Subject: counselling robot for schools, 2,000 a year

Good morning,

We run the counselling service of a provincial education authority. We are preparing a tender for a mental health companion robot: upright, armless and wheeled. It comes up to a pupil or patient, turns to face them, shows questionnaires on a touch screen, listens, and answers aloud. We expect to place 2,000 a year.

It works indoors on dry, hard floors. The buildings have square door sills 12.7 mm high and ramps of 5 degrees, some of them near open stairs. It should drive at 0.5 m/s or more, stop before a stair edge, and turn on the spot within a 600 mm circle. In plan it should fit 500 x 500 mm, and it should be no taller than 1,250 mm. Two staff lift it into a van, so keep it under 20 kg.

The screen should measure at least 9 inches, have its middle 800 to 1,050 mm above the floor, and suit someone seated. Counsellors dislike a cabinet standing between them and the client, so we want a clear view through its middle, at least 600 mm high.

It must run six hours at an average of 35 W from a 24 V battery. It must charge overnight from the 2 A chargers that we own, which have a 5.5 x 2.5 mm barrel plug.

Children will handle it. A firm finger (30 N) on the screen must not tip it over. It should bear a thumb of 50 N on the power switch, a knock of 100 N on its flank, a snag of 50 N on any trim there, and 2 kg set down on its base.

Our own caretakers will maintain it for years. They must be able to change the battery and any lights with hand tools, without taking the body apart.

Bidders should have the usual reach of a service-robot maker: casting, printing, machining, extrusion, sheet and tube work, plastics and rubber moulding, electronics assembly and catalogue suppliers.

Regards,
Procurement, Counselling Service

---

**What decides the design**

Three demands pull against each other: a screen more than 800 mm up, a base that turns within 600 mm, and a 30 N finger that must not tip it. I aim for 16 kg, which is 157 N. The other cases are braking down a ramp, climbing a sill, and knocks low on the flank.

**Turning on the spot**

Two driven wheels on one axle turn the robot about the point between them. If the axle stood 100 mm from the rear of a 438 mm base, the nose would sweep a circle of 676 mm. I put it near the middle. The furthest point is then the rear, 244 mm away, and the circle is 488 mm.

The tyres are 150 mm across and 330 mm apart. The two 42 mm gear motors lie end to end between them, each 122 mm long behind its face.

One rear caster alone would be simpler. But braking at 2 m/s² down a 5 degree ramp asks 16 kg x (2 + 0.86) x 0.186 m = 8.5 N m, with the centre of mass estimated 186 mm up and 20 mm behind the axle. That offset gives only 3.1 N m, so a front caster is needed too.

**Keeping grip on ramps and sills**

Two rigid casters would lift the drive wheels. At the foot of a ramp the front one rises 12 mm, and the axle would hang about 7 mm off the floor. So the front caster slides on two 8 mm posts with 15 mm of travel, under springs that give 43 N together when fitted and 62 N at full travel. With the weight's offset they hold the nose level up to 3.1 + 43 x 0.138 = 9.0 N m. That is little more than braking asks, so the controller limits braking to 2 m/s².

The posts stand 12 mm behind the swivel, over the trailing wheel, so its load doesn't cock the guides when driving forward.

A 40 mm caster wheel can't climb 12.7 mm by itself, and a larger one would need a larger bulge in the skin. Acetal skids with 18 degree slopes stand beside each caster, 2.5 mm (front) and 4.5 mm (rear) above the floor. They lift the caster and leave its wheel 3 mm or less to climb.

**Drive torque**

Starting at 1 m/s² up the ramp asks 16 x 1.86 x 0.075 / 2 = 1.1 N m a wheel; I allow 1.25 with rolling resistance. A 25 W motor at 3,000 rpm through 36:1 at 70 % gives 2 N m. I rate it at 1.5 N m, with a 3 N m peak. At 76 rpm the robot could do 0.6 m/s. The tyre's middle lies 24 mm from the gearbox face, so the gearbox's own bearings carry the wheel. A keyed aluminium hub joins them.

**Standing up to a finger**

The screen's middle is 931 mm up. Thirty newtons square to it give 26.3 N m about the rear caster, with its wheel turned forward to 188 mm behind the axle. The weight resists with 157 N x 168 mm = 26.4 N m. On an estimated mass that is a bare balance there, and it falls short at the top edge of the glass, 68 mm further up, and it depends on the chassis: an 8 mm steel plate of about 4.6 kg, 25 mm above the floor. At 4 mm it would lose 2.3 kg, and the robot would tip at about 26 N. The thick plate also takes threads directly.

**Two struts round a view**

A central mast would block the view that the brief asks for. Two struts frame an opening 708 mm high instead, 236 mm wide low down and narrow at the waist. Inside each runs a 20 x 20 x 2 tube of 6063-T6 aluminium, rolled through the waist. The finger puts 29.4 N x 679 mm / 2 = 10 N m into each tube at its upper foot bolt. That is about 13 MPa, a small part of what the alloy bears. With the frame carrying the head, the robot can be tested before it is closed.

**The skin**

At 2,000 a year, moulds for the body are justified. Thermoformed halves would need the opening's wall, screw bosses and sensor collars added as separate pieces. Two injection-moulded ABS shells, front and rear, include them. They have 3.5 mm walls, general draft of 1.5 degrees, and a 4 mm tongue at the seam. Six screws pass through the tubes, and four join the shells in the head.

Each wheel sits behind a moulded cover with a blue light round its arch. The light's lip laps over the shells' edge and carries a knock into them. Two claws hold the cover's top and two screws its bottom.

**The head**

The head leans back 11.5 degrees, so the 10.1 inch screen looks up at a seated person. An aluminium carrier ties the tubes together and holds display, computer, camera and loudspeakers. The microphones sit on the cap under a round cover, more than 200 mm from the loudspeakers. A 40 mm fan cools the computer, and air leaves by 17 slots above the screen.

**Seeing the stair edge**

The front look-outs see the floor 124 mm ahead of the front caster. With 50 ms of delay, stopping from 0.6 m/s would take 0.03 + 0.6² / (2 x 2) = 0.12 m, and leave only 4 mm. So the controller holds driving to 0.5 m/s, which takes 0.025 + 0.5² / (2 x 2) = 0.088 m. Backing at 0.3 m/s would take 38 mm against 43 mm seen behind the rear caster, so it is held to 0.2 m/s, which takes 20 mm. Eight floor sensors cover wheels and casters. Five ultrasonic heads watch for obstacles.

**Power and wiring**

A 24 V, 10 Ah pack gives 240 Wh / 35 W = 6.9 hours. At 2 A it charges in a little over five. Power goes up the right tube and data up the left. The strut screws cross the tubes inside steel spring pins, so they can't touch a harness, and nylon bushes cover the tube ends.

**The other pieces**

Brackets are laser cut and bent from 2 or 3 mm sheet, which needs no tool of its own. Hubs are turned, because bore and pilot must run true. Wheel cores, guide bushes and skids are moulded. Motors, casters, display, computer and sensors are bought.

**Building and servicing**

Drives, casters, boards and floor sensors go on the chassis, followed by the upper plate, struts and head. The shells close round the tested frame. The wheel covers, battery and belly cover go on last.

The pack comes out downward on its tray, after the belly cover's eight screws and the tray's four. A wheel cover comes off with two screws, and light and cover are changed as one. Pack and light each have a plug that is reached outside the robot. The head cover unclips at a pry notch.

**Check against the brief**

- Plan 500 x 500 mm: met, 430 x 438. Turning circle 600 mm: met, 488. The new rear casters make these 468 and at least 548; the circle grows with their spacing, and must be checked against the 600 once that is set.
- Height 1,250 mm: met, about 1,100. Mass 20 kg: met by estimate, 16 kg.
- Screen: met, 10.1 inches with its middle at 931 mm. View 600 mm high: met, 708, but only 66 mm wide at the waist. The brief sets no width, so the buyer must be asked whether that is clear enough; if not, the struts must stand further apart there.
- Speed 0.5 m/s: met, 0.5, to which the controller holds it. Ramp of 5 degrees: met on torque, 1.25 N m a wheel against 1.5 rated. Braking down it isn't shown: 9.0 N m against 8.5 is too close on an estimated centre of mass, so the front springs' preload must be worked out again from weighed parts.
- Sill of 12.7 mm: to be tested, and forward only. The drive wheels meet its edge at 34 degrees, which asks a tread friction of about 0.67 and up to 71 N x 42 mm = 3.0 N m at each wheel, all of the drives' peak. That leaves no margin, so gear motors that give a higher peak torque at the motor bridges' 2.1 A limit must be chosen before release, still turning at 64 rpm or more for the speed.
- Stair edge: to be tested. By calculation there are 36 mm to spare at the front caster and 23 mm at the rear one.
- Six hours: met with a new pack, 6.9, but no longer once it has lost an eighth of its capacity, when it must be changed. Overnight charging: met on plug and time, 10 Ah / 2 A = 5 hours and a little more. The chargers' voltage is still to be asked of the buyer: the pack needs 29.4 V, plus the drop of the diode before it.
- Finger of 30 N: missed. At the top edge of the glass the drive wheels lift at 26.4 N m / 0.944 m = 28 N, and a little sooner with the rear caster askew. On a floor with a friction of 0.7 the robot skids first, at about 22 N. Two rear casters must replace the single one, 30 mm further back: 157 N x 198 mm / 0.944 m = 33 N. That leaves barely a tenth, on an estimated mass and centre of mass, so it must be tested on the first robot built. The rear look-outs and skids must move back with the casters, and the switch and charging socket must make way. The model that follows has neither these casters, nor the stronger gear motors, nor the brakes named below, and its release waits for all three.
- Thumb, knock, snag and 2 kg on the base: to be tested.
- Battery and lights changed with the body closed: met. The power switch is unlit, since changing a lamp ring in it would need the rear shell off. That costs a charging signal.

Some weak spots remain. With a single rear caster, a push at head height toward a rear corner lifts a wheel at 157 N x 109 mm / 931 mm = 18 N. How far apart the new pair must stand, and whether the nose needs one too, has to be worked out. A push from behind at that height starts a nod at about 10 N, which rubber buffers end. There is no holding brake: switched off, the shorted motors stop the robot on the level, but on a ramp it creeps. Near open stairs that is unsafe: each motor needs a brake that closes without power, for which room has to be found.

design.py (build123d, millimetres) builds the pieces and their assembly, and ends with product, the parts list, where each made piece names the folder of its shop programs. Its other words: bodies: what moves as one, the first standing still; joins: how the copies of a body hold; joints: a tree, each at 0 in the pose drawn; holds_by: the pair that keeps a setting, or hand, or load; stops: copies that meet at the end of a range; rolls: how it runs on the floor; springs: their two ends; cables: drawn only; order: each copy with the way it comes from, and how far; show: about six seconds of the product at work; along: threaded on before the wire is fixed; in_place: wound, tied or threaded where it sits; carries: the load of its use; yearly: how many are made in a year; spec: the ratings, loads, sizes and flows of such a product; drives: what moves each axis; tools: tool points with their payload. Part 1 of 4:

FILE: design.py
"""Mental health companion robot: two moulded body shells on a strut frame and a differential-drive base.

x runs across the robot, the face looks toward +y, and the drive axle lies over y = 0.
"""

from functools import cache
from itertools import accumulate
from math import asin, cos, degrees, dist, hypot, radians, sin, sqrt, tan

from build123d import *


# ---------------------------------------------------------------- sizes: the skin
REAR, FRONT = -1, 1
SIDES = (-1, 1)
BODY = [  # height, half width, depth behind the seam, depth before it, fullness behind, fullness before (2 is an ellipse)
    (16, 197, 213, 189, 2.1, 2.5),
    (55, 209, 227, 187, 2.2, 2.4),
    (95, 213, 209, 151, 2.3, 2.5),
    (140, 210, 168, 123, 2.3, 2.5),
    (200, 194, 126, 98, 2.4, 2.5),
    (280, 164, 99, 76, 2.4, 2.6),
    (370, 130, 81, 56, 2.4, 2.8),
    (460, 100, 66, 44, 2.3, 3.2),
    (550, 77, 54, 41, 2.2, 3.7),
    (630, 66, 48, 41, 2.2, 4.2),
    (700, 67, 47, 41, 2.2, 4.5),
    (760, 82, 57, 40, 2.2, 4.7),
    (815, 107, 82, 37, 2.2, 4.9),
    (865, 132, 109, 35, 2.2, 5),
    (915, 147, 122, 34, 2.2, 5),
    (960, 148, 114, 34, 2.2, 5),
    (1000, 135, 91, 33, 2.2, 5),
    (1030, 108, 67, 31, 2.2, 5),
    (1058, 62, 40, 26, 2.2, 5),
]
WINDOW = [  # half of the opening between the struts, at the seam, from the deck up: x, z
    (0, 116), (38, 117), (74, 123), (101, 137), (115, 158), (118, 185), (109, 240), (90, 320), (70, 410),
    (52, 500), (38, 580), (33, 650), (34, 715), (39, 760), (41, 785), (36, 806), (21, 820), (0, 824),
]
WALL = 3.5  # body shells
COVER_WALL = 2.5  # covers, cap and inserts
DRAFT = 1.5
DECK_FALL = {REAR: 1, FRONT: 9}  # the deck falls away from the seam by these angles
SKIRT_Z, SKIRT_DRAFT = 20, 0.7
CHIN_Y, CHIN_RISE = 112, 4  # before the arches the skirt rises by this angle, and stays clear of the floor with the front caster on its buffers
RIM_RADIUS = 4  # round the opening
SEAM_GAP = 0.5
LIP, LIP_LAND, LIP_PLAY = 4, 1.6, 0.25  # the front shell's tongue in the rear shell's rebate
HEAD_TILT = 11.5
NECK_Z, NECK_BLEND = 765, 90  # the seam turns back into the head's lean here
CROWN_Z = 1051  # the shells end under the cap

BULGE_Y, BULGE_Z, BULGE_WIDE, BULGE_LONG, BULGE_HIGH = -196, 14, 46, 48, 62  # over the rear caster
BULGE_BLEND = 8
ARCH_LONG, ARCH_HIGH, ARCH_FULLNESS = 110, 102, 2.3  # wheel arch: half length, height over the skirt
LIGHT_WIDE, LIGHT_CROWN = 18, 2.4
LIGHT_LAP, LIGHT_LIP, LIP_GAP = 2.5, 1.4, 0.15  # the bead laps over the shells' edge, which takes a knock on the wheel cover
LIGHT_DEEP, LIGHT_FLANGE, LIGHT_LEG, LIGHT_FLOOR, FLANK_WALL = 6.5, 2.2, 2.4, 0.8, 2.8  # measured along x, but the leg across the arch
LIGHT_GLUE = 0.05  # between the diffuser's legs and the wheel cover's flange
STRIP_INSET, STRIP_WIDE, STRIP_TAPE, STRIP_THICK = (LIGHT_LAP + LIGHT_WIDE) / 2, 8, 0.12, 1.6
STRIP_SOCKET, STRIP_SOCKET_ANGLE, STRIP_SOCKET_DEEP = (4.5, 6), 20, 15  # it looks inward through the flange
ARCH_Z = SKIRT_Z + 1
CLAW_ANGLES, CLAW_SPAN, CLAW_RIB = (78, 102), 12, 1  # degrees of the arch: a claw of the wheel cover lies behind each shell's edge
CLAW_REACH, CLAW_THICK, CLAW_PLAY = 4, 2.6, 0.3
JOINT_GAP = 0.3  # round covers and inserts
SONAR_D = 16
SONAR_SLEEVE_D, SONAR_RIB, SONAR_SEAT, SONAR_NOSE, SONAR_TAIL = 19, 0.3, 7, 5, 19
REAR_SONARS = [(-29, 74), (29, 74)]  # x, z
FRONT_SONARS = [(-90, 78), (0, 80), (90, 78)]
LOOKOUT_WINDOW, LOOKOUT_WINDOW_Z = (22, 34), 35  # the front look-outs see through these notches in the skirt
INSERT_X, INSERT_WIDE, INSERT_TOP, INSERT_BOTTOM = 85, 34, 67, 22.5
INSERT_EARS, INSERT_EAR_Z, INSERT_EAR = [(60, -201), (110, -184)], 48, (15, 15)  # x, and y of the seat
WELL_D, WELL_Z, WELL_Y, WELL_FLOOR = 26, 50, -202, 2
SWITCH_HOLE, SOCKET_HOLE = 16.2, 12.2  # for a 16 mm push button and an M12 barrel socket

COVER_RADIUS, COVER_Y, COVER_Z, COVER_TILT = 280, -113, 920, 5  # the head cover parts from the shell on this cylinder
FLANGE = 3  # the shell's floor under the head cover
HATCH_WIDE, HATCH_HIGH, HATCH_Z, HATCH_RADIUS = 206, 150, 930, 50  # service opening in it
HATCH_Y, HATCH_DRAFT = -80, 1  # it has that size here, and widens rearward
LATCH_X, LATCH_WIDE, LATCH_THICK, LATCH_BARB, LATCH_PLAY = 36, 15, 1.6, 0.6, 0.15
CATCH_WIDE, CATCH_DEEP, EYE_WIDE, LATCH_NOSE = 6, 7, 8, 3
LOCATOR_WIDE, LOCATOR_THICK, LOCATOR_LAND, LOCATOR_NOSE, LOCATOR_LEAD, LOCATOR_PLAY = 12, 1.2, 11, 8, 4, 0.2  # they enter the hatch before the latches do
NOTCH_X, NOTCH_Z, NOTCH_LONG, NOTCH_Y = -135, 946, 32, -71.5  # pry notch

FACE_Z = 925
FACE_FLOOR, FACE_WIDE, FACE_HIGH, FACE_FULLNESS, BEZEL = 27, 130, 92, 3.4, 2  # recess and bezel
BEZEL_GAP = 1
SCREEN_WIDE, SCREEN_HIGH, SCREEN_CORNER = 218, 137, 6  # 10.1 inch touch glass
CAMERA_V, LENS_D = 82, 7
SPEAKER_X, SPEAKER_V, GRILLE_V, GRILLE_WIDE, GRILLE_HIGH, GRILLE_SLOTS = 34, -85.5, -83, 48, 9, 9  # under the display
VENT, VENT_Z, VENT_PITCH, VENTS = (3.5, 14), 1034, 7, 17  # air rises from the open base through both struts and leaves over the screen

CAP_Z, CAP_WIDE, CAP_REAR, CAP_FRONT, CAP_FULLNESS = 1055, 79, 60, 32, (2.4, 4.5)
CAP_SKIRT, CAP_CROWN, CAP_DRAFT, CAP_EDGE = -17, 29, 3, 2.5  # heights over CAP_Z, along the head's lean
CAP_ARCH, CAP_ROLL = 300, 100  # radii of its top, across and fore and aft
PUCK_D, PUCK_Y, PUCK_TOP, PUCK_EDGE = 70, -16, 35, 7  # the round microphone cover
PUCK_SEAT, PUCK_WALL, HOOK_WIDE, HOOK_BARB, HOOK_ROOT = 10, 2, 6, 0.6, 20
CAP_SCREWS, CAP_FOOT = [(x * 18, y) for x in SIDES for y in (-13, -27)], -15
MIC_RING, MIC_Z, MIC_PORT, MIC_BOSSES, MIC_LEAD_Y = 23, 27, 2, [(0, PUCK_Y + 13), (0, PUCK_Y - 13)], -38

TAPPER_D, TAPPER_PILOT, TAPPER_CLEAR, BOSS_D, BOSS_RELIEF, STRUT_RELIEF = 3.5, 2.8, 3.9, 7, 10, 6  # 3.5 mm thread-forming screws
SMALL_PILOT, SMALL_CLEAR, SMALL_BOSS_D = 2.3, 3.3, 6  # 2.9 mm ones
HEAD_SCREWS = [(x * 122, z) for x in SIDES for z in (905, 958)]  # rear shell to front shell
HEAD_MEET = 2.5  # their bosses meet this far behind the seam
STRUT_SCREW_Z = (420, 560, 700)  # each screw draws both shells onto the tube
CUP_D, CUP_BORE, PLUG_D, PLUG_LONG, PLUG_Y = 11, 7.2, 8, 6, 34.5  # their heads lie in cups of the front shell, under plugs
STRUT_RIB_Z = (450, 580, 745)  # the rear shell bears on the tubes
SKIRT_SCREWS = {REAR: (135, -160), FRONT: (128, 144)}  # x, and y of the boss's mouth
SKIRT_SCREW_Z = 52

TUBE, TUBE_WALL = 20, 2
SLEEVE_D, SLEEVE_HOLE, SLEEVE_LONG = {4: 6, 5: 7}, {4: 6.2, 5: 7.2}, TUBE - TUBE_WALL  # they keep the bolts from crushing the tubes
GUARD_D, GUARD_WALL = 6, 0.75  # ISO 13337 spring pins: the strut screws pass through them, and can't touch the harness in the tube
LINER_WALL, LINER_LONG, LINER_FLANGE = 1, 5, 1.5  # a nylon bush covers the edges at each end of a tube
TUBE_LEAN, TUBE_FLARE, TUBE_RADIUS = 14, 7, 600  # leans in, is rolled through the waist and flares out again
WAIST_X, WAIST_Z, TUBE_FOOT_Z, TUBE_TOP_Z = 48.5, 655, 196, 819

# ---------------------------------------------------------------- sizes: the inside
CLEAR = {3: 3.4, 4: 4.5, 5: 5.5}  # clearance holes
PITCH = {3: 0.5, 4: 0.7, 6: 1}
CLINCH = {3: (4.2, 6.3, 1.5), 4: (5.4, 7.9, 2), 5: (6.4, 8.7, 2)}  # self-clinching nuts and standoffs: hole, body, height
THIN, THICK = 2, 3  # sheet; each is bent on a radius of its thickness
CHASSIS_Z, PLATE = 25, 8
FLOOR_Z = CHASSIS_Z + PLATE  # what stands on the chassis stands here
PILLAR = 70
UPPER_Z = FLOOR_Z + PILLAR
SHORT_POST = 5  # under the boards and over the belly cover
BELLY_Z = CHASSIS_Z - SHORT_POST - THIN
CHASSIS_NOSE, BELLY_NOSE, BELLY_TAIL = 148, 116, -172  # y of their straight edges
PILLARS = [(s * x, y) for s in SIDES for x, y in ((86, 30), (115, -138))]
BELLY_SCREWS = [(s * x, y) for s in SIDES for x, y in ((100, 80), (30, 10), (148, -110), (80, -140))]
HARNESS_X, HARNESS_Y, HARNESS_D = 102, 43, 4  # each harness carries its grommet, which slides into an open slot of the upper plate
TIE_Y, TIE_Z, TIE_HOLE, TIE_PITCH, TIE_WIDE, TIE_THICK = 15, 178, 4, 9, 2.5, 1  # under its tube it is tied to the strut foot, clear of the tyre

WHEEL_D, WHEEL_WIDE, TRACK = 150, 35, 330
AXLE_Z = WHEEL_D / 2
TREAD, RIM, WEB, SPOKES = 7, 3, 3, 8
MOTOR_X, MOTOR_D, GEARBOX_LONG, CAN_LONG, ENCODER_LONG = 141, 42, 46, 62, 14
MOTOR_PILOT, MOTOR_PCD, SHAFT_D, SHAFT_LONG, SHAFT_COLLAR = 25, 35, 8, 22, 12  # face of a 42 mm planetary gearbox
KEY, KEY_LONG, KEY_SEAT, KEYWAY = 2, 14, 1.2, 1  # DIN 6885 for an 8 mm shaft: depths in shaft and hub
END_WASHER = (3.2, 12, 1.5)
HUB_X = MOTOR_X + SHAFT_LONG  # the wheel's web lies on the hub here
HUB_D, HUB_LONG, HUB_FLANGE_D, HUB_FLANGE, HUB_PILOT, HUB_PCD, HUB_CHAMFER = 20, 18, 38, 6, 16, 29, 0.5
BRACKET_WIDE, BRACKET_TOE_X, BRACKET_BOLT_X, BRACKET_BOLT_Y = 112, 112, 124, (-47, -33, 33, 47)
FOOT_KNEE_WIDE, FOOT_TIP_WIDE, FOOT_TOP_Z, FOOT_BOLT_Z = 52, 28, 266, (212, 252)
COVER_SCREW_X, COVER_SCREW_Y, COVER_LUG, LUG_THICK, LUG_HOLE = 166, 76, 14, 3, 5

CASTER_D, CASTER_WIDE, CASTER_HIGH, CASTER_TRAIL = 40, 14, 52, 12
CASTER_PLATE, CASTER_HOLES, CASTER_SHEET, CASTER_RACE, CASTER_RACE_HIGH = (34, 46), (22, 36), 1.5, 26, 6
CASTER_Y = {REAR: -200, FRONT: 150}
CASTER_ROOM = 35  # radius kept free for the swing
HAT_X, HAT_TOE = {REAR: 43, FRONT: 31}, {REAR: 64, FRONT: 77}  # legs and ends of the brackets that bridge the casters
HAT_SCREWS = [(s * 57, y) for s in SIDES for y in (-189, -174)]
GUIDE_X, GUIDE_Y = 65, CASTER_Y[FRONT] - CASTER_TRAIL  # the posts stand over the trailing wheel, so its load doesn't cock the bushes
GUIDE_D, GUIDE_LONG, PAD, BUFFER, WASHER = 8, 50, 2, 4, 2  # rubber ends the travel both ways; the posts are greased
TRAVEL = 15  # a 12.7 mm threshold, or backing onto a 5 degree ramp (14.2 mm)
# A threshold meets a pair of skids before it meets either caster. They lift it on a slope, and leave its wheel 3 mm or less to climb.
SKID_X, SKID_Y, SKID_PITCH, SKID_PLAY = 43, {REAR: -167, FRONT: 147}, 22, 2.5
SKID_WIDE, SKID_LONG, SKID_HIGH, SKID_WALL, SKID_SLOPE, SKID_KEEL = 15, 74, 20.5, 3, 18, 12  # the keel is rounded on this radius
SKID_POST = 12  # the front pair hangs on these from the carrier, and rises with the caster
BUSH_D, BUSH_FLANGE_WIDE, BUSH_FLANGE_LONG, BUSH_FLANGE, BUSH_PITCH = 12, 18, 35, 2.5, 26
BUSH_Z = FLOOR_Z + PAD + THIN  # the bush's flange lies on the carrier here
SKID_Z = {REAR: CHASSIS_Z, FRONT: FLOOR_Z + PAD - SKID_POST}
WASHER_Z = FLOOR_Z + GUIDE_LONG - WASHER
SPRING_WIRE, SPRING_D, SPRING_COILS, SPRING_FREE = 1.3, 18, 10, 76
SPRING_FITTED = WASHER_Z - BUSH_Z - BUSH_FLANGE

BATTERY, BATTERY_Y, FOAM, FOAM_SQUEEZE, FOAM_WIDE = (210, 72, 62), -64, 6, 2, 36
BATTERY_Z = CHASSIS_Z + FOAM - FOAM_SQUEEZE
TRAY, TRAY_PITCH, BATTERY_WAY = (228, 126), (90, 94), (221, 78)  # the pack comes out downward on its tray, through the chassis
BATTERY_SOCKET, BATTERY_SOCKET_AT, BATTERY_PLUG = (7, 16, 8), (-24, 25), (16, 19, 20)  # XT60, in the pack's left end: y and z on the pack
PLUG_BAY = (20, 28)  # beside the pack's way, for its plug and leads
FUSE_AT, FUSE_HOLE, FUSE_LONG = (-130, -120), 12.5, 30  # the main fuse is changed from below, through the belly cover
STRAP_X, STRAP_WIDE, STRAP_SCREW, STRAP_TAB, STRAP_PLAY = 85, 20, 50, (16, 14), 0.6
SKIRT_FOOT = 16  # from a skirt bracket's upright to its screw
BOARD, BOARD_CORNER, BOARD_Z = 1.6, 3, FLOOR_Z + SHORT_POST
CONTROLLER, CONTROLLER_Y, POWER_BOARD, POWER_Y, BOARD_EDGE = (150, 60), 59, (140, 46), -129, 4.5
CONTROLLER_PLUGS = {  # on the board
    "motor": (14, -21), "rear sonar": (66, -9), "light": (66, 3), "drop": (55, 23), "front sonar": (36, 23),  # these on both sides
    "middle sonar": (0, 23), "logic": (-54, -21), "data": (-34, -21), "motor supply": (56, -21),
}
POWER_PLUGS = {"battery": (9, -15), "switch": (-52, -17), "charger": (54, -16), "motor supply": (56, -4), "head": (2, 15), "logic": (-52, 17)}
# At 2 m/s2, 50 ms late, the robot stops in 88 mm from the 0.5 m/s at which it drives, and in 20 mm from the 0.2 m/s at which it backs.
# Each drive wheel's sensors see the floor on or outside the tyre's crown, 143 mm before it and 93 mm behind it, so they warn in time at any angle to an edge.
# The look-outs see it 124 mm before the front caster and 43 mm behind the rear one.
DROP_PITCH, DROP_FLANGE, DROP_BORE = 24, 2, 12
DROP_X, DROP_Y, DROP_TURN = 165, -93, 65  # these two look straight down, and lie along the chassis's edge
LOOKOUT_X, LOOKOUT_Y, LOOKOUT_TILT = 97, 142, 65  # the front look-outs: y of the bracket's bend; tilt from straight down
LOOKOUT_WIDE, LOOKOUT_FOOT, LOOKOUT_LEG, LOOKOUT_LENS, LOOKOUT_SCREW, LOOKOUT_PITCH = 35, 21, 29, 20, 14, 22
LOW_SENSORS = [(153, 110, 45), (82, -184, 180)]  # these hang through the chassis at the same tilt, and look out under the skirt: x and y of the bend, and the turn from straight ahead
LOW_WIDE, LOW_FOOT, LOW_LEG, LOW_LENS, LOW_SCREW = 34, 31, 17.5, 11, 17
LOW_SLOT, LOW_ROOM = (14.5, 26), 10  # the sensor's body and lead pass between the bracket's arms; the chassis ends this far behind the bend

CARRIER_BOLT_Z, CARRIER_LEG, CARRIER_LEG_Z = (768, 804), (47, 72), 758
CARRIER_WIDE, CARRIER_YOKE_V, CARRIER_TOP_WIDE, CARRIER_SHELF = 184, -93, 64, 34
DISPLAY, DISPLAY_POSTS, DISPLAY_POST = (229, 149, 6.7), (160, 100), 15
COMPUTER, COMPUTER_V, COMPUTER_HOLES, COMPUTER_POST = (100, 72), 5, (92, 64), 6
CAMERA_PITCH, CAMERA_POST = 44, 16
SPEAKER, SPEAKER_PITCH, SPEAKER_EAR = (60, 20, 20), 44, 5  # a closed box; its ears lie behind the display
GASKET, GASKET_WINDOW = 3, (GRILLE_WIDE + 2, GRILLE_HIGH + 1)  # the front shell squeezes it to 2
SINK_HIGH, FAN, FAN_HIGH, FAN_SCREWS = 16, 40, 10, [(s * 16, s * 16) for s in SIDES]
RIBBON_V, RIBBON_WINDOW = 56, (56, 20)  # the display's socket is reached through the carrier
LEAD_HOLE, LEAD_HOLES = 20, [(-68, -28), (68, -28), (48, 62)]  # grommets in the screen carrier


# ---------------------------------------------------------------- the skin
def grid(pitch, x=0, y=0):
    """The four corners of a hole pattern."""
    return [(x + a * pitch[0] / 2, y + b * pitch[1] / 2) for a in SIDES for b in SIDES]


def through(rows):
    """The smooth curve through rows of (z, a, b, c), as a function of z."""
    curve = Edge.make_spline([Vector(*row[1:]) for row in rows], parameters=[row[0] for row in rows]).geom_adaptor()
    return lambda z: curve.Value(z).Coord()


body_sizes = through([row[:4] for row in BODY])
body_fullness = through([(row[0], *row[4:], row[0]) for row in BODY])


def seam(z):
    """y of the seam between the shells: upright through base and struts, then leaning back with the head."""
    rise = z - NECK_Z
    return -tan(radians(HEAD_TILT)) * (rise if rise > NECK_BLEND else max(rise + NECK_BLEND, 0) ** 2 / (4 * NECK_BLEND))


def oval(angle, fullness):
    """A point of the unit oval of that fullness."""
    c, s = cos(radians(angle)), sin(radians(angle))
    reach = (abs(c) ** fullness + abs(s) ** fullness) ** (-1 / fullness)
    return c * reach, s * reach


def skin(z, angle, side, under=0):
    """The point at height z on the rear or front skin, or that far under it; angle runs from 0 at +x to 180."""
    if under:
        start = z
        for _ in range(4):
            at = skin(start, angle, side)
            outward = (skin(start, angle + 0.01, side) - at).cross(skin(start + 0.01, angle, side) - at).normalized() * side
            start = z + under * outward.Z
        at -= outward * under
        return Vector(at.X, at.Y, z)
    half, *depths = body_sizes(z)
    c, s = oval(angle, body_fullness(z)[side > 0])
    lean = tan(radians(DRAFT)) * hypot(1, body_sizes(z + 1)[0] - half) * depths[side > 0] * s * (1 - s)
    return Vector((half - lean) * c, seam(z) + side * depths[side > 0] * s, z)


def skin_y(x, z, side):
    """y of the skin over x, z."""
    half, *depths = body_sizes(z)
    fullness = body_fullness(z)[side > 0]
    return seam(z) + side * depths[side > 0] * (1 - abs(x / half) ** fullness) ** (1 / fullness)


def skin_x(y, z):
    """x of the base's skin beside y, z."""
    half, *depths = body_sizes(z)
    fullness, s = body_fullness(z)[y > 0], abs(y) / depths[y > 0]
    return (half - tan(radians(DRAFT)) * abs(y) * (1 - s)) * (1 - s**fullness) ** (1 / fullness)


def section(z, side, under, start, steps):
    """Half of the body at height z. The curve starts that far from the seam; steps (under the skin, from the seam) carry it on as a lip."""
    first = degrees(asin(start / body_sizes(z)[1 + (side > 0)]))
    angles = [first + (180 - 2 * first) * (k / 20 - 0.06 * sin(radians(18 * k))) for k in range(21)]
    points = [skin(z, angle, side, under) for angle in angles]
    lip = [Vector(skin(z, 0, side, depth).X, seam(z) + side * away, z) for depth, away in steps]
    corners = [points[-1], *(Vector(-p.X, p.Y, z) for p in lip), *reversed(lip), points[0]]
    return Wire([Edge.make_spline(points, parameters=list(range(21))), *(Edge.make_line(a, b) for a, b in zip(corners, corners[1:]))])


def half_body(side, under=0, start=SEAM_GAP / 2, steps=(), low=BODY[0][0], high=BODY[-1][0] - 2):
    """One half of the body as a solid, lofted through sections that lie evenly along its flank."""
    heights = [low + (high - low) * k / 400 for k in range(401)]
    flank = [(z, *body_sizes(z)[:2]) for z in heights]
    run = [0, *accumulate(dist(a, b) for a, b in zip(flank, flank[1:]))]
    count = max(round(run[-1] / 26), 8)
    levels = [min(zip(run, heights), key=lambda r: abs(r[0] - run[-1] * k / count))[1] for k in range(count + 1)]
    return Solid.make_loft([section(z, side, under, start, steps) for z in levels])


def window_curve(side, offset, away=None, y=None):
    """The opening's outline with its draft, offset into the struts: at a distance from the seam, or in the plane y."""
    loop = [*WINDOW, *((-x, z) for x, z in WINDOW[-2:0:-1])]
    along = [0, *accumulate(dist(a, b) for a, b in zip(loop, loop[1:] + loop[:1]))]
    outline = Edge.make_spline([Vector(x, 0, z) for x, z in loop], periodic=True, parameters=along).geom_adaptor()
    points = []
    for (x, z), s in zip(loop, along):
        way = Vector(outline.DN(s, 1)).normalized()
        draft = DRAFT + (DECK_FALL[side] - DRAFT) * max(way.X, 0) ** 2
        at = seam(z) + side * away if y is None else y
        out = offset + max(side * (at - seam(z)), 0) * tan(radians(draft))
        points.append(Vector(x + way.Z * out, at, z - way.X * out))
    return Wire([Edge.make_spline(points, periodic=True, parameters=along)])


def window(side, steps):
    """What the opening takes from one half; steps: (offset into the struts, distance from the seam)."""
    near = window_curve(side, steps[-1][0], y=-side * 30)
    far = window_curve(side, steps[0][0], y=side * 240)
    return Solid.make_loft([far, *(window_curve(side, offset, away) for offset, away in steps), near], ruled=True)


def tapered(outline, start, end, draft=DRAFT):
    """A drafted prism: outline(grow, level) gives its wire, which grows toward the end."""
    return Solid.make_loft([outline(0, start), outline(abs(end - start) * tan(radians(draft)), end)], ruled=True)


def pin(x, z, d, start, end, draft=0.7):
    """A round boss or hole along y, of diameter d at start, growing toward the end."""
    planes = [Plane((x, start + (end - start) * k / 2, z), x_dir=(0, 0, 1), z_dir=(0, 1, 0)) for k in range(3)]
    return Solid.make_loft([Wire.make_circle(d / 2 + abs(p.origin.Y - start) * tan(radians(draft)), p) for p in planes])


def boss(x, z, mouth, side, d=BOSS_D, pilot=TAPPER_PILOT, relief=0):
    """A screw boss from its mouth to the wall, cored right down, with a lead-in. A long one is relieved, which keeps its core pin stiff."""
    root, start = skin_y(abs(x) - d, z, side) + side * 4, mouth + side * relief
    cores = [pin(x, z, pilot, start - side, root + side, -0.6), pin(x, z, pilot + 1.4, start - side * 0.2, start + side * 0.8, -45)]
    return pin(x, z, d + bool(relief), mouth, root) - cores - ([pin(x, z, pilot + 2, mouth - side, start, -1)] if relief else [])


def slab(points, wide=600):
    """A polygon of (y, z), drawn right across the robot."""
    return Solid.extrude(Face(Wire.make_polygon([Vector(-wide / 2, y, z) for y, z in points])), (wide, 0, 0))


def between_skirt_and_crown(side):
    """The room between a shell's lower and upper edge, which both have draft."""
    skirt, crown = tan(radians(SKIRT_DRAFT)), tan(radians(DRAFT))
    chin_z = SKIRT_Z + CHIN_Y * skirt
    lower = [(CHIN_Y, chin_z), (300, chin_z + (300 - CHIN_Y) * tan(radians(CHIN_RISE)))] if side == FRONT else [(-300, SKIRT_Z + 300 * skirt)]
    return slab([(-side * 300, SKIRT_Z - 300 * skirt), *lower, (seam(CROWN_Z) + side * 300, CROWN_Z - 300 * crown), (seam(CROWN_Z) - side * 300, CROWN_Z + 300 * crown)])


def arch_point(angle, inset=0):
    """y, z on the wheel arch, or that far inside it."""
    c, s = oval(angle, ARCH_FULLNESS)
    return (ARCH_LONG - inset) * c, ARCH_Z + (ARCH_HIGH - inset) * s


def arch(inset, x):
    """The arch's outline in the plane x, carried down past the skirt."""
    points = [Vector(x, *arch_point(7.5 * k, inset)) for k in range(25)]
    corners = [points[-1], points[-1] - Vector(0, 0, 70), points[0] - Vector(0, 0, 70), points[0]]
    return Wire([Edge.make_spline(points, parameters=list(range(25))), *(Edge.make_line(a, b) for a, b in zip(corners, corners[1:]))])


def insert_outline(x, grow, y):
    """The arched outline of a rear insert in the plane y."""
    r, top = INSERT_WIDE / 2 + grow, INSERT_TOP - INSERT_WIDE / 2
    corners = [Vector(x - r, y, top), Vector(x - r - 2, y, 0), Vector(x + r + 2, y, 0), Vector(x + r, y, top)]
    return Wire([Edge.make_three_point_arc(corners[-1], Vector(x, y, top + r), corners[0]), *(Edge.make_line(a, b) for a, b in zip(corners, corners[1:]))])


def bulge(under=0):
    """The fairing over the rear caster."""
    wide, long, high = (size - under for size in (BULGE_WIDE, BULGE_LONG, BULGE_HIGH))
    sections = [Wire.make_ellipse(long * cos(radians(a)), wide * cos(radians(a)), Plane((0, BULGE_Y, BULGE_Z + high * sin(radians(a))), x_dir=(0, 1, 0))) for a in range(0, 81, 10)]
    return Solid.make_loft(sections)


def crease(body):
    """The edges along which the bulge, just added, meets the skin."""
    return [edge for edge in body.edges(Select.NEW) if (edge @ 0.5).Z > SKIRT_Z]


def cover_seat_y(x, z):
    """y of the cylinder on which the head cover parts from the rear shell."""
    return COVER_Y - (z - COVER_Z) * tan(radians(COVER_TILT)) + COVER_RADIUS - sqrt(COVER_RADIUS**2 - x**2) / cos(radians(COVER_TILT))


def behind_cover_seat(offset):
    """All of the head that lies behind that cylinder; a positive offset moves the cylinder rearward."""
    axis = Plane((0, COVER_Y + COVER_RADIUS, COVER_Z), x_dir=(1, 0, 0), z_dir=(0, -sin(radians(COVER_TILT)), cos(radians(COVER_TILT))))
    drum = Solid.make_cylinder(COVER_RADIUS + offset, 400, axis.offset(-200))
    return Solid.make_box(340, 170, 250, Plane((-170, -200, 805))) - drum


def hatch(grow, y):
    """The service opening's outline in the plane y."""
    with BuildSketch(Plane((0, y, HATCH_Z), x_dir=(1, 0, 0), z_dir=(0, -1, 0)), mode=Mode.PRIVATE) as outline:
        RectangleRounded(HATCH_WIDE + 2 * grow, HATCH_HIGH + 2 * grow, HATCH_RADIUS + grow)
    return outline.sketch.face().outer_wire()


def hatch_edge(x, z, angle):
    """The point of the hatch's edge, in the middle of the flange, that has its place at x, z and looks outward along angle."""
    y = cover_seat_y(x, z) + FLANGE / 2
    return Vector(x, y, z) + Vector(cos(radians(angle)), 0, sin(radians(angle))) * (HATCH_Y - y) * tan(radians(HATCH_DRAFT))


def latches():
    """x, z, outward way along z, and y of the catching face, for the head cover's four latches."""
    edges = [(hatch_edge(s * LATCH_X, HATCH_Z + up * HATCH_HIGH / 2, 90 * up), up) for s in SIDES for up in SIDES]
    return [(p.X, p.Z, up, p.Y - FLANGE / 2 + CATCH_DEEP) for p, up in edges]


def catch(x, z, up, y):
    """The ramped nub on the hatch's edge that a latch of the cover rides over. Its root lies deep in the flange."""
    tip, root = LATCH_PLAY + LATCH_BARB, y - CATCH_DEEP + 1
    return slab([(root, z + up * 3), (root, z + up * 0.3), (y - 1.5, z - up * tip), (y - 0.4, z - up * tip), (y, z), (y, z + up * 2.8)], CATCH_WIDE).translate((x, 0, 0))


def locators():
    """Six ribs of the head cover that stand edgewise on the hatch's edge: their noses centre the cover, and their lands take a push from the side."""
    corner_x, corner_z = HATCH_WIDE / 2 - HATCH_RADIUS, HATCH_HIGH / 2 - HATCH_RADIUS
    ribs = []
    for across, up, angle in ((1, 1, 35), (0, 1, 90), (-1, 1, 145), (-1, -1, 215), (0, -1, 270), (1, -1, 325)):
        out = Vector(cos(radians(angle)), 0, sin(radians(angle)))
        at = Vector(across * corner_x, 0, HATCH_Z + up * corner_z) + out * HATCH_RADIUS
        frame = Plane(hatch_edge(at.X, at.Z, angle) - out * LOCATOR_PLAY, x_dir=out, z_dir=(0, 1, 0))
        sections, tip = [], LOCATOR_LAND + LOCATOR_NOSE - FLANGE / 2
        for deep, lead in ((tip, LOCATOR_LEAD), (tip - LOCATOR_NOSE, 0), (skin_y(at.X, at.Z, REAR) - 8 - frame.origin.Y, 0)):
            grow, half = -deep * tan(radians(0.7)), LOCATOR_THICK / 2 + (tip - deep) * tan(radians(0.6))
            sections.append(Wire.make_polygon([frame.from_local_coords((u, v, deep)) for u, v in ((grow - lead, -half), (grow - lead, half), (-LOCATOR_WIDE - grow, half), (-LOCATOR_WIDE - grow, -half))]))
        ribs.append(Solid.make_loft(sections, ruled=True))
    return ribs


def leaning(z):
    """The head's frame on the seam at height z: x across, y up its lean, z toward the rear."""
    return Plane((0, seam(z), z), x_dir=(1, 0, 0), z_dir=(0, -cos(radians(HEAD_TILT)), -sin(radians(HEAD_TILT))))


FACE = leaning(FACE_Z)


def face_outline(grow, forward):
    """The bezel's outline, that far before the seam."""
    points = [oval(10 * k, FACE_FULLNESS) for k in range(36)]
    return Wire([Edge.make_spline([FACE.from_local_coords(((FACE_WIDE + grow) * c, (FACE_HIGH + grow) * s, -forward)) for c, s in points], periodic=True, parameters=list(range(37)))])


def face_opening(x, v, wide, high, radius):
    """An opening through the floor of the face, drawn along the mould's pull."""
    wires = []
    for forward, grow in ((-WALL - 1, 0), (2, 0.2)):
        with BuildSketch(FACE.offset(-FACE_FLOOR), mode=Mode.PRIVATE) as outline:
            with Locations((x, v)):
                RectangleRounded(wide + 2 * grow, high + 2 * grow, radius + grow)
        wires.append(outline.sketch.face().outer_wire().translate((0, forward, 0)))
    return Solid.make_loft(wires, ruled=True)


def skin_opening(x, z, wide, high):
    """A slot through the front skin, drawn along the mould's pull."""
    def outline(grow, y):
        with BuildSketch(Plane((x, y, z), x_dir=(1, 0, 0), z_dir=(0, -1, 0)), mode=Mode.PRIVATE) as slot:
            RectangleRounded(wide + 2 * grow, high + 2 * grow, 1.2 + grow)
        return slot.sketch.face().outer_wire()

    depths = [skin_y(*corner, FRONT) for corner in (*grid((wide, high), x, z), *grid((wide, 0), x, z))]
    return tapered(outline, min(depths) - WALL - 2, max(depths) + 2, 1)


def tube_x(z):
    """x of a strut tube's centre line at height z."""
    angle = radians(TUBE_FLARE if z > WAIST_Z else TUBE_LEAN)
    rolled = min(abs(z - WAIST_Z), TUBE_RADIUS * sin(angle))
    return WAIST_X + TUBE_RADIUS - sqrt(TUBE_RADIUS**2 - rolled**2) + (abs(z - WAIST_Z) - rolled) * tan(angle)


STRUT_SCREWS = [(s * tube_x(z), z) for s in SIDES for z in STRUT_SCREW_Z]


def arch_openings():
    return [Solid.extrude(Face(arch(LIGHT_LAP, x * 150)), (x * 150, 0, 0)) for x in SIDES]


def insert_prism(side, under):
    """The opening for a rear insert, or that far inside it. It widens inward, since the insert goes in from there."""
    return tapered(lambda grow, y: insert_outline(side * INSERT_X, grow - under, y), -226, -176, 1)


def sonar_seats(places, side):
    """For each ultrasonic head: the collar inside the shell, the sleeve's seat in it, and the bore through the skin."""
    collars, seats, bores = [], [], []
    for x, z in places:
        y = sonar_y(x, z, side)
        collars.append(pin(x, z, SONAR_SLEEVE_D + 4, y - side * SONAR_SEAT, y + side * 22))
        seats.append(Solid.make_cylinder(SONAR_SLEEVE_D / 2, SONAR_SEAT + 1, Plane((x, y, z), z_dir=(0, -side, 0))))
        bores.append(pin(x, z, SONAR_D, y - side, y + side * 26, DRAFT))
    return collars, seats, bores


def sonar_y(x, z, side):
    """y of the shoulder that an ultrasonic head's sleeve stops on."""
    return side * round(side * skin_y(abs(x) + 6, z + SONAR_SLEEVE_D / 2, side) - SONAR_NOSE)


def shell_outside(side):
    """A shell's outer body, with the opening and, in front, the tongue."""
    tongue = [(LIP_LAND + LIP_PLAY, SEAM_GAP / 2), (LIP_LAND + LIP_PLAY + 0.15, -LIP)] if side == FRONT else []
    with BuildPart() as outside:
        add(half_body(side, steps=tongue))
        add(window(side, [(0, SEAM_GAP / 2), *tongue[:1], *((offset + 0.05, away - 1) for offset, away in tongue[1:])] if tongue else [(0, -1)]), mode=Mode.SUBTRACT)
    return outside.part


def rim(part, side):
    """The edges where the opening's wall meets the outer skin."""
    def on_rim(p):
        clear = min(dist((p.X, p.Z), screw) for screw in STRUT_SCREWS) > CUP_D / 2
        return clear and WINDOW[0][1] - 40 < p.Z < WINDOW[-1][1] + 10 and abs(p.X) < 0.9 * body_sizes(p.Z)[0] and abs(p.Y - skin_y(p.X, p.Z, side)) < 1.5
    return [edge for edge in part.edges() if edge.length > 20 and all(on_rim(edge @ t) for t in (0, 0.3, 0.6))]


def shell_room(side):
    """The room in a shell; behind, it widens into the rebate."""
    if side == FRONT:
        start, steps = 1, [(WALL - 0.2, -LIP - 2)]
        liner = [(WALL, 1), (WALL - 0.2, -LIP - 3)]
    else:
        start, steps = LIP + 0.4, [(LIP_LAND + 0.2, LIP + 0.4), (LIP_LAND, -2)]
        liner = [(WALL, LIP + 0.5), (LIP_LAND + 0.05, LIP + 0.5), (LIP_LAND - 0.2, -3)]
    with BuildPart() as room:
        add(half_body(side, WALL, start, steps, high=CROWN_Z + 2))
        add(window(side, liner), mode=Mode.SUBTRACT)
    return room.part


@cache
def rear_shell_forms():
    """Outer body, room, and the openings that the mould's cavity forms."""
    collars, seats, bores = sonar_seats(REAR_SONARS, REAR)
    with BuildPart() as outside:
        add(shell_outside(REAR))
        add(bulge())
        fillet(crease(outside), BULGE_BLEND)
        add(behind_cover_seat(0), mode=Mode.SUBTRACT)
        add(between_skirt_and_crown(REAR), mode=Mode.INTERSECT)
    x, y = SKIRT_SCREWS[REAR]
    with BuildPart() as room:
        add(shell_room(REAR))
        add(bulge(WALL))
        fillet(crease(room), BULGE_BLEND + WALL)
        add(behind_cover_seat(-FLANGE), mode=Mode.SUBTRACT)
        add(between_skirt_and_crown(REAR), mode=Mode.INTERSECT)
        add([
            *collars,
            *(boss(s * x, SKIRT_SCREW_Z, y, REAR) for s in SIDES),
            *(boss(s * x, INSERT_EAR_Z, y, REAR, SMALL_BOSS_D, SMALL_PILOT) for s in SIDES for x, y in INSERT_EARS),
            *(pin(x, z, 11.5, seam(z) - HEAD_MEET, cover_seat_y(abs(x) - 8, z), 1) for x, z in HEAD_SCREWS),
            *(boss(x, z, -TUBE / 2, REAR, relief=STRUT_RELIEF) for x, z in STRUT_SCREWS),
            *(slab([(-TUBE / 2, z - 0.6), (-90, z - 1.4), (-90, z + 1.4), (-TUBE / 2, z + 0.6)]) for z in STRUT_RIB_Z),
            *(catch(*latch) for latch in latches()),
        ], mode=Mode.SUBTRACT)
        add(seats)
    opening = (tapered(hatch, HATCH_Y, -135, HATCH_DRAFT) & behind_cover_seat(0.8 - CATCH_DEEP)) - [catch(*latch) for latch in latches()]
    notch = slab([(NOTCH_Y, NOTCH_Z - NOTCH_LONG / 2), (-95, NOTCH_Z - NOTCH_LONG / 2 - 0.5), (-95, NOTCH_Z + NOTCH_LONG / 2 + 0.5), (NOTCH_Y, NOTCH_Z + NOTCH_LONG / 2)], 20).rotate(Axis((0, NOTCH_Y, 0), (0, 0, 1)), -2).translate((NOTCH_X - 10, 0, 0))
    cups = [pin(x, z, 8, seam(z) - HEAD_MEET - FLANGE, -100, 0.9) + pin(x, z, TAPPER_CLEAR, seam(z) - HEAD_MEET + 0.5, seam(z) - HEAD_MEET - FLANGE - 1) for x, z in HEAD_SCREWS]
    return outside.part, room.part, [opening, notch, *cups, *bores]


def make_rear_shell():
    outside, room, openings = rear_shell_forms()
    with BuildPart() as shell:
        add(outside)
        add(room, mode=Mode.SUBTRACT)
        add([*openings, *arch_openings(), *(insert_prism(s, 0) for s in SIDES)], mode=Mode.SUBTRACT)
        fillet(rim(shell.part, REAR), RIM_RADIUS)
    return shell.part


@cache
def front_shell_forms():
    """Outer body, room, and the openings that the mould's cavity forms."""
    collars, seats, bores = sonar_seats(FRONT_SONARS, FRONT)
    recess = lambda grow, depth: Solid.make_loft([face_outline(grow, FACE_FLOOR - depth), face_outline(grow + 0.6, FACE_FLOOR - depth).translate((0, 20, 0))], ruled=True)
    with BuildPart() as outside:
        add(shell_outside(FRONT))
        add(recess(BEZEL_GAP, 0), mode=Mode.SUBTRACT)
        add(between_skirt_and_crown(FRONT), mode=Mode.INTERSECT)
    x, y = SKIRT_SCREWS[FRONT]
    with BuildPart() as room:
        add(shell_room(FRONT))
        add(recess(BEZEL_GAP + WALL, FLANGE), mode=Mode.SUBTRACT)
        add(between_skirt_and_crown(FRONT), mode=Mode.INTERSECT)
        add([
            *collars,
            *(boss(s * x, SKIRT_SCREW_Z, y, FRONT) for s in SIDES),
            *(pin(x, z, CUP_D, TUBE / 2, skin_y(abs(x) - CUP_D, z, FRONT) + 4) for x, z in STRUT_SCREWS),
            *(boss(x, z, seam(z) - HEAD_MEET, FRONT, relief=BOSS_RELIEF) for x, z in HEAD_SCREWS),
        ], mode=Mode.SUBTRACT)
        add(seats)
    screen = face_opening(0, 0, SCREEN_WIDE + 2, SCREEN_HIGH + 3, SCREEN_CORNER)
    camera = face_opening(0, CAMERA_V, LENS_D + 2, LENS_D + 2.5, LENS_D / 2)
    sound = [face_opening(s * SPEAKER_X, GRILLE_V, GRILLE_WIDE, GRILLE_HIGH, 3) for s in SIDES]
    vents = [skin_opening((k - (VENTS - 1) / 2) * VENT_PITCH, VENT_Z, *VENT) for k in range(VENTS)]
    lookouts = [skin_opening(s * LOOKOUT_X, LOOKOUT_WINDOW_Z, *LOOKOUT_WINDOW) for s in SIDES]
    seat = TUBE / 2 + COVER_WALL
    cups = [pin(x, z, CUP_BORE, seat, 60, 0.9) + pin(x, z, TAPPER_CLEAR, TUBE / 2 - 0.5, seat + 1) for x, z in STRUT_SCREWS]
    return outside.part, room.part, [screen, camera, *sound, *vents, *lookouts, *cups, *bores]


def make_front_shell():
    outside, room, openings = front_shell_forms()
    with BuildPart() as shell:
        add(outside)
        add(room, mode=Mode.SUBTRACT)
        add([*openings, *arch_openings()], mode=Mode.SUBTRACT)
        fillet(rim(shell.part, FRONT), RIM_RADIUS)
    return shell.part


@cache
def head_cover_forms():
    """The dome's outer body, its room, its latches and locating ribs, and the latches' eyes, which side cores form."""
    tabs, eyes = [], []
    for x, z, up, y in latches():
        middle = z - up * (LATCH_PLAY + LATCH_THICK / 2)
        outline = lambda grow, at: Wire.make_polygon([(x + a * (LATCH_WIDE / 2 + grow), at, middle + b * (LATCH_THICK / 2 + 0.7 * grow)) for a, b in ((-1, -1), (1, -1), (1, 1), (-1, 1))])
        tip, face = y + LATCH_NOSE, z - up * LATCH_PLAY
        lead_in = slab([(tip + 0.5, face - up), (tip - 2.5, face + up * 0.2), (tip + 0.5, face + up * 0.2)], LATCH_WIDE + 2).translate((x, 0, 0))
        tabs.append(tapered(outline, tip, skin_y(x, z, REAR) - 8, 1) - lead_in)
        eyes.append(Solid.make_box(EYE_WIDE, 4.4, 4, Plane((x - EYE_WIDE / 2, y - 4.4, middle - 2))))
    middle = half_body(REAR, COVER_WALL / 2, 1, low=800, high=CROWN_Z)
    return half_body(REAR, low=800), half_body(REAR, COVER_WALL, 1, low=800, high=CROWN_Z), [tab & middle for tab in (*tabs, *locators())], eyes


def make_head_cover():
    outside, room, tabs, eyes = head_cover_forms()
    with BuildPart() as cover:
        add(outside)
        add(behind_cover_seat(SEAM_GAP), mode=Mode.INTERSECT)
        add(room, mode=Mode.SUBTRACT)
        add(tabs)  # latches and locating ribs
        add(eyes, mode=Mode.SUBTRACT)
    return cover.part


# ---------------------------------------------------------------- the cap, drawn upright on the head's leaning axis
CAP = Plane((0, seam(CAP_Z), CAP_Z), x_dir=(1, 0, 0), z_dir=FACE.y_dir)
HOOK_ANGLES = (30, 150, 210, 330)


def post(x, y, d, start, end, draft=1):
    """An upright boss or hole, of diameter d at start, growing toward the end."""
    return Solid.make_cone(d / 2, d / 2 + abs(end - start) * tan(radians(draft)), abs(end - start), Plane((x, y, start), x_dir=(0, 1, 0), z_dir=(0, 0, end - start)))


def cap_body(under):
    """The cap's oval skirt under its barrel-shaped top."""
    middle, deep = (CAP_FRONT - CAP_REAR) / 2, (CAP_FRONT + CAP_REAR) / 2
    inset = lambda z: under + z * tan(radians(CAP_DRAFT))
    plan = lambda z: Wire([Edge.make_spline([Vector((CAP_WIDE - inset(z)) * c, middle + (deep - inset(z)) * s, z) for c, s in (oval(90 + 10 * k, CAP_FULLNESS[not 9 < k < 27]) for k in range(36))], periodic=True, parameters=list(range(37)))])
    top, reach = CAP_CROWN - under, CAP_WIDE + 10
    sag = CAP_ARCH - sqrt(CAP_ARCH**2 - reach**2)
    with BuildPart() as body:
        with BuildSketch(Plane.XZ.offset(-middle)):
            with BuildLine():
                ThreePointArc((-reach, top - sag), (0, top), (reach, top - sag))
                Polyline((reach, top - sag), (reach, CAP_CROWN - CAP_ROLL), (-reach, CAP_CROWN - CAP_ROLL), (-reach, top - sag))
            make_face()
        revolve(axis=Axis((0, middle, CAP_CROWN - CAP_ROLL), (1, 0, 0)))
        add(body.part.rotate(Axis((0, middle, CAP_CROWN - CAP_ROLL), (1, 0, 0)), 180), mode=Mode.REPLACE)
        add(Solid.make_loft([plan(CAP_SKIRT - under), plan(CAP_CROWN + 2)], ruled=True), mode=Mode.INTERSECT)
        if not under:
            fillet([edge for edge in body.edges() if min((edge @ t).Z for t in (0, 0.5, 1)) > 0], CAP_EDGE)
    return body.part


def crown():
    """The top of the head, a little oversize, as the cap sees it."""
    sections = []
    for z in range(1018, 1061, 6):
        points = [skin(z, 9 * k, REAR, -JOINT_GAP) for k in range(20)] + [skin(z, 180 - 9 * k, FRONT, -JOINT_GAP) for k in range(20)]
        sections.append(Wire([Edge.make_spline(points[30:] + points[:30], periodic=True, parameters=list(range(41)))]))
    return Solid.make_loft(sections).moved(CAP.location.inverse())


@cache
def cap_forms():
    """Outer body, room, and the openings that the mould's cavity forms."""
    floor, well = PUCK_SEAT - COVER_WALL, PUCK_D + 2 * JOINT_GAP
    with BuildPart() as room:
        add(cap_body(COVER_WALL))
        add(crown())
        add([post(0, PUCK_Y, well + 4, floor, CAP_CROWN), *(post(x, y, 10.5, CAP_FOOT, floor + 1) for x, y in CAP_SCREWS)], mode=Mode.SUBTRACT)
    with BuildPart() as opening:
        add(post(0, PUCK_Y, well, PUCK_SEAT, CAP_CROWN + 2))
        add([post(x, y, SMALL_BOSS_D, MIC_Z, PUCK_SEAT - 1) - post(x, y, SMALL_PILOT - 0.2, MIC_Z - 11, MIC_Z + 1, 0.8) for x, y in MIC_BOSSES], mode=Mode.SUBTRACT)
        add([post(x, y, 6.8, CAP_FOOT + COVER_WALL, PUCK_SEAT + 1) for x, y in CAP_SCREWS])
        add([post(x, y, CLEAR[3], CAP_FOOT - 0.5, CAP_FOOT + COVER_WALL + 1) for x, y in CAP_SCREWS])
        add(post(0, MIC_LEAD_Y, 10, floor - 0.5, PUCK_SEAT + 1))
        slot = post(0, PUCK_Y, well - 0.2, floor - 0.5, PUCK_SEAT + 1) & Solid.make_box(6, HOOK_WIDE + 1, 10, Plane((well / 2 - 4.5, PUCK_Y - HOOK_WIDE / 2 - 0.5, floor - 2)))
        add([slot.rotate(Axis((0, PUCK_Y, 0), (0, 0, 1)), angle) for angle in HOOK_ANGLES])
    return cap_body(0), room.part, [opening.part]


def make_cap():
    outside, room, openings = cap_forms()
    with BuildPart() as cap:
        add(outside)
        add(room, mode=Mode.SUBTRACT)
        add(openings, mode=Mode.SUBTRACT)
    return cap.part


def microphones():
    """Eight capsules on a ring and one in the middle."""
    return [(0, 0), *((MIC_RING * cos(radians(45 * k)), MIC_RING * sin(radians(45 * k))) for k in range(8))]

def make_microphone_cover():
    r, catch_z, lean = PUCK_D / 2, PUCK_SEAT - COVER_WALL - HOOK_BARB - 0.05, (PUCK_TOP - PUCK_SEAT) * tan(radians(1))
    barb = r + JOINT_GAP + HOOK_BARB - 0.1
    with BuildPart() as cover:
        with BuildSketch(Plane.XZ):
            with BuildLine():
                FilletPolyline((r, PUCK_SEAT), (r - lean, PUCK_TOP), (0, PUCK_TOP), radius=PUCK_EDGE)
                FilletPolyline((r - PUCK_WALL, PUCK_SEAT), (r - PUCK_WALL - lean, PUCK_TOP - PUCK_WALL), (0, PUCK_TOP - PUCK_WALL), radius=PUCK_EDGE - PUCK_WALL)
                Line((0, PUCK_TOP), (0, PUCK_TOP - PUCK_WALL))
                Polyline((r, PUCK_SEAT), (r, catch_z + barb - r), (barb, catch_z), (barb, catch_z - 0.5), (r - 0.6, catch_z - 3.2), (r - PUCK_WALL + 0.1, catch_z - 3.2), (r - PUCK_WALL, PUCK_SEAT))  # a 45 degree barb, which lets go
            make_face()
        revolve(axis=Axis.Z)
        with BuildSketch(Plane.XY.offset(PUCK_SEAT)):  # four snap hooks are left standing
            Circle(PUCK_D)
            with Locations(*(Rot(0, 0, angle) for angle in HOOK_ANGLES)):
                Rectangle(PUCK_D, HOOK_WIDE, align=(Align.MIN, Align.CENTER), mode=Mode.SUBTRACT)
        extrude(amount=-PUCK_SEAT, mode=Mode.SUBTRACT)
        with BuildSketch(Plane.XY.offset(HOOK_ROOT)):  # slits let them spring
            with Locations(*(Rot(0, 0, angle) * Pos(r, s * (HOOK_WIDE + 1.6) / 2) for angle in HOOK_ANGLES for s in SIDES)):
                Rectangle(8, 1.8)
        extrude(amount=-HOOK_ROOT, taper=-1, mode=Mode.SUBTRACT)
        with Locations(*((x, y, PUCK_TOP) for x, y in microphones())):
            Hole(MIC_PORT / 2, PUCK_WALL + 1)  # sound ports
    return cover.part


def make_bezel():
    """The black surround of the touch glass, drawn in the face's frame"""
    with BuildPart() as bezel:
        with BuildSketch(Plane.XY.offset(-FACE_FLOOR)):
            with BuildLine():
                Spline(*((FACE_WIDE * c, FACE_HIGH * s) for c, s in (oval(10 * k, FACE_FULLNESS) for k in range(36))), periodic=True)
            make_face()
            RectangleRounded(SCREEN_WIDE + 2 * JOINT_GAP, SCREEN_HIGH + 2 * JOINT_GAP, SCREEN_CORNER + JOINT_GAP, mode=Mode.SUBTRACT)
            with Locations((0, CAMERA_V)):
                Circle(LENS_D / 2, mode=Mode.SUBTRACT)
            with Locations(*((s * SPEAKER_X, GRILLE_V) for s in SIDES)):
                with GridLocations(GRILLE_WIDE / GRILLE_SLOTS, 0, GRILLE_SLOTS, 1):
                    SlotOverall(GRILLE_HIGH, 2.6, rotation=90, mode=Mode.SUBTRACT)
        extrude(amount=-BEZEL)
    return bezel.part


# ---------------------------------------------------------------- wheel arches and rear inserts
def mirrored(right):
    """The left one of a pair."""
    with BuildPart() as left:
        add(right)
        mirror(about=Plane.YZ, mode=Mode.REPLACE)
    return left.part


def flank(under, deep=None):
    """The base's right flank: from that far under the skin, along x, down to deep, or solid."""
    sections = []
    for z in range(4, 137, 12):
        curve = lambda depth: Edge.make_spline([Vector(skin_x(y, z) - depth, y, z) for y in range(-108, 109, 12)], parameters=list(range(19)))
        outer = curve(under)
        inner = curve(deep) if deep else Edge.make_line((60, -108, z), (60, 108, z))
        sections.append(Wire([outer, Edge.make_line(outer @ 1, inner @ 1), inner, Edge.make_line(inner @ 0, outer @ 0)]))
    return Solid.make_loft(sections)


def round_the_arch(corners, crowned=False, middle=90, span=180, steps=30):
    """A section of (inset from the arch, depth under the skin) led round the arch, or that many degrees of it."""
    def place(angle, inset, depth):
        y, z = arch_point(angle, inset)
        return Vector(skin_x(y, z) - depth, y, z)

    sections = []
    for k in range(steps + 1):
        points = [place(middle + span * (k / steps - 0.5), *corner) for corner in corners]
        rest = points[2:] if crowned else points
        sections.append(Wire([*([Edge.make_three_point_arc(*points[:3])] if crowned else []), *(Edge.make_line(a, b) for a, b in zip(rest, rest[1:] + points[:1]))]))
    return Solid.make_loft(sections)


@cache
def make_right_light_arch():
    leg, edge = LIGHT_LAP + JOINT_GAP, LIGHT_WIDE - JOINT_GAP
    with BuildPart() as diffuser:
        add(round_the_arch([
            (0.05, -LIP_GAP - LIGHT_LIP), (LIGHT_WIDE / 2, -LIGHT_CROWN), (edge - 0.1, -0.6),  # the lit bead
            (edge + 0.05, LIGHT_DEEP),  # both legs stand on the wheel cover's flange
            (edge - LIGHT_LEG, LIGHT_DEEP), (edge - LIGHT_LEG - 0.15, LIGHT_FLOOR), (leg + LIGHT_LEG + 0.15, LIGHT_FLOOR),  # the channel over an 8 mm strip
            (leg + LIGHT_LEG, LIGHT_DEEP), (leg + 0.15, LIGHT_DEEP), (leg, -LIP_GAP), (0, -LIP_GAP),  # the leg in the shells' opening and the lip over it
        ], crowned=True))
    return diffuser.part


def make_left_light_arch():
    return mirrored(make_right_light_arch())


STRIP_SEAT = LIGHT_DEEP + LIGHT_GLUE  # depth of the flange's face


def strip_socket(play, start, end):
    """The light strip's socket, with that play round it, between two depths under the skin."""
    y, z = arch_point(STRIP_SOCKET_ANGLE, STRIP_INSET)
    wide, high = (size + 2 * play for size in STRIP_SOCKET)
    return Solid.make_box(end - start, wide, high, Plane((skin_x(y, z) - end, y - wide / 2, z - high / 2)))


def claw(angle):
    """A tab of the wheel cover's flange, and its two ramped ribs that bear on the shell from inside."""
    face, root, land = STRIP_SEAT + 0.2, LIGHT_LAP - JOINT_GAP, WALL + CLAW_PLAY
    tab = [(STRIP_INSET, face), (-CLAW_REACH, face), (-CLAW_REACH, face + CLAW_THICK), (STRIP_INSET, face + CLAW_THICK)]
    rib = [(root + 0.1, face + 0.5), (root, land), (-1, land), (0.4 - CLAW_REACH, land + 1.5), (0.3 - CLAW_REACH, face + 0.5)]
    return [round_the_arch(tab, middle=angle, span=CLAW_SPAN, steps=4), *(round_the_arch(rib, middle=angle + s * CLAW_SPAN / 3, span=CLAW_RIB, steps=1) for s in SIDES)]


@cache
def make_right_wheel_cover():
    toe, edge, back = COVER_SCREW_X - 8, LIGHT_LAP + 2 * JOINT_GAP, STRIP_SEAT + LIGHT_FLANGE
    with BuildPart() as lugs:  # they slide in under the chassis, and are screwed from below
        with BuildSketch(Plane.YZ.offset(toe)):
            with Locations(*((s * COVER_SCREW_Y, CHASSIS_Z - LUG_THICK / 2 - 0.05) for s in SIDES)):
                Rectangle(COVER_LUG, LUG_THICK - 0.4)
        extrude(amount=60, taper=-0.55)
        with BuildSketch(Plane.XY.offset(CHASSIS_Z)):
            with Locations(*((COVER_SCREW_X, s * COVER_SCREW_Y) for s in SIDES)):
                Circle(LUG_HOLE / 2)
        extrude(amount=2 * LUG_THICK, both=True, mode=Mode.SUBTRACT)
        add(flank(FLANK_WALL / 2), mode=Mode.INTERSECT)
    with BuildPart() as cover:
        add(flank(0, FLANK_WALL))
        add(Solid.extrude(Face(arch(LIGHT_WIDE + 1.5 * JOINT_GAP, 150)), (100, 0, 0)), mode=Mode.INTERSECT)
        add(round_the_arch([  # its rim steps in behind the light arch, and carries the strip with its LEDs outward
            (LIGHT_WIDE + 0.15, FLANK_WALL / 3), (LIGHT_WIDE, STRIP_SEAT), (edge, STRIP_SEAT), (edge, back), (LIGHT_WIDE + LIGHT_LEG, back), (LIGHT_WIDE + LIGHT_LEG + 0.2, FLANK_WALL / 3),
        ], span=186))
        for angle in CLAW_ANGLES:  # they hold its top in
            add(claw(angle))
        add(strip_socket(0.6, 3, STRIP_SOCKET_DEEP), mode=Mode.SUBTRACT)
        split(bisect_by=Plane.XY.offset(ARCH_Z))
        add(lugs.part)
    return cover.part


def make_left_wheel_cover():
    return mirrored(make_right_wheel_cover())


def insert_back(side):
    """All that lies behind an insert's back edge, which steps from ear to ear."""
    (inner, near), (outer, far) = ((x, y + COVER_WALL) for x, y in INSERT_EARS)
    corners = [(0, near), (inner + 16, near), (outer - 14, far), (200, far), (200, -100), (0, -100)]
    return Solid.extrude(Face(Wire.make_polygon([(side * x, y, -50) for x, y in corners])), (0, 0, 200))


def insert_forms(side, hole):
    """Outer body, room, and the openings that the mould's cavity forms."""
    x = side * INSERT_X
    with BuildPart() as outside:
        add(insert_prism(side, JOINT_GAP))
        add(half_body(REAR, high=110), mode=Mode.INTERSECT)
        split(bisect_by=Plane((0, WELL_Y, INSERT_BOTTOM), z_dir=(0, tan(radians(1)), 1)))
        for ear, y in INSERT_EARS:
            with BuildSketch(Plane.XZ.offset(-y)):
                with Locations((side * (ear + (3 if ear < INSERT_X else -3)), INSERT_EAR_Z)):
                    RectangleRounded(*INSERT_EAR, 2)
            extrude(amount=-COVER_WALL - 1)
        add(insert_back(side), mode=Mode.SUBTRACT)
    with BuildPart() as room:
        add(insert_prism(side, JOINT_GAP + COVER_WALL))
        add(half_body(REAR, COVER_WALL, 1, high=110), mode=Mode.INTERSECT)
        add(pin(x, WELL_Z, WELL_D + 5, WELL_Y + WELL_FLOOR, -230, 1), mode=Mode.SUBTRACT)
    bore = lambda x, z, d, y: Solid.make_cylinder(d / 2, 4, Plane((x, y - 1, z), z_dir=(0, 1, 0)))
    well = pin(x, WELL_Z, WELL_D, WELL_Y, -225, 1) + bore(x, WELL_Z, hole, WELL_Y)
    return outside.part, room.part, [well, *(bore(side * ear, INSERT_EAR_Z, SMALL_CLEAR, y) for ear, y in INSERT_EARS)]


def rear_insert(side, hole):
    outside, room, openings = insert_forms(side, hole)
    with BuildPart() as insert:
        add(outside)
        add(room, mode=Mode.SUBTRACT)
        add(openings, mode=Mode.SUBTRACT)
    return insert.part


def make_switch_insert():
    return rear_insert(-1, SWITCH_HOLE)


def make_charge_insert():
    return rear_insert(1, SOCKET_HOLE)


# ---------------------------------------------------------------- wheels: axis along z, the web's inner face on z = 0
TYRE_MIDDLE = TRACK / 2 - HUB_X
RIM_R, RIM_HALF = WHEEL_D / 2 - TREAD, WHEEL_WIDE / 2 - 2
WHEEL_SCREWS = grid((HUB_PCD / sqrt(2), HUB_PCD / sqrt(2)))
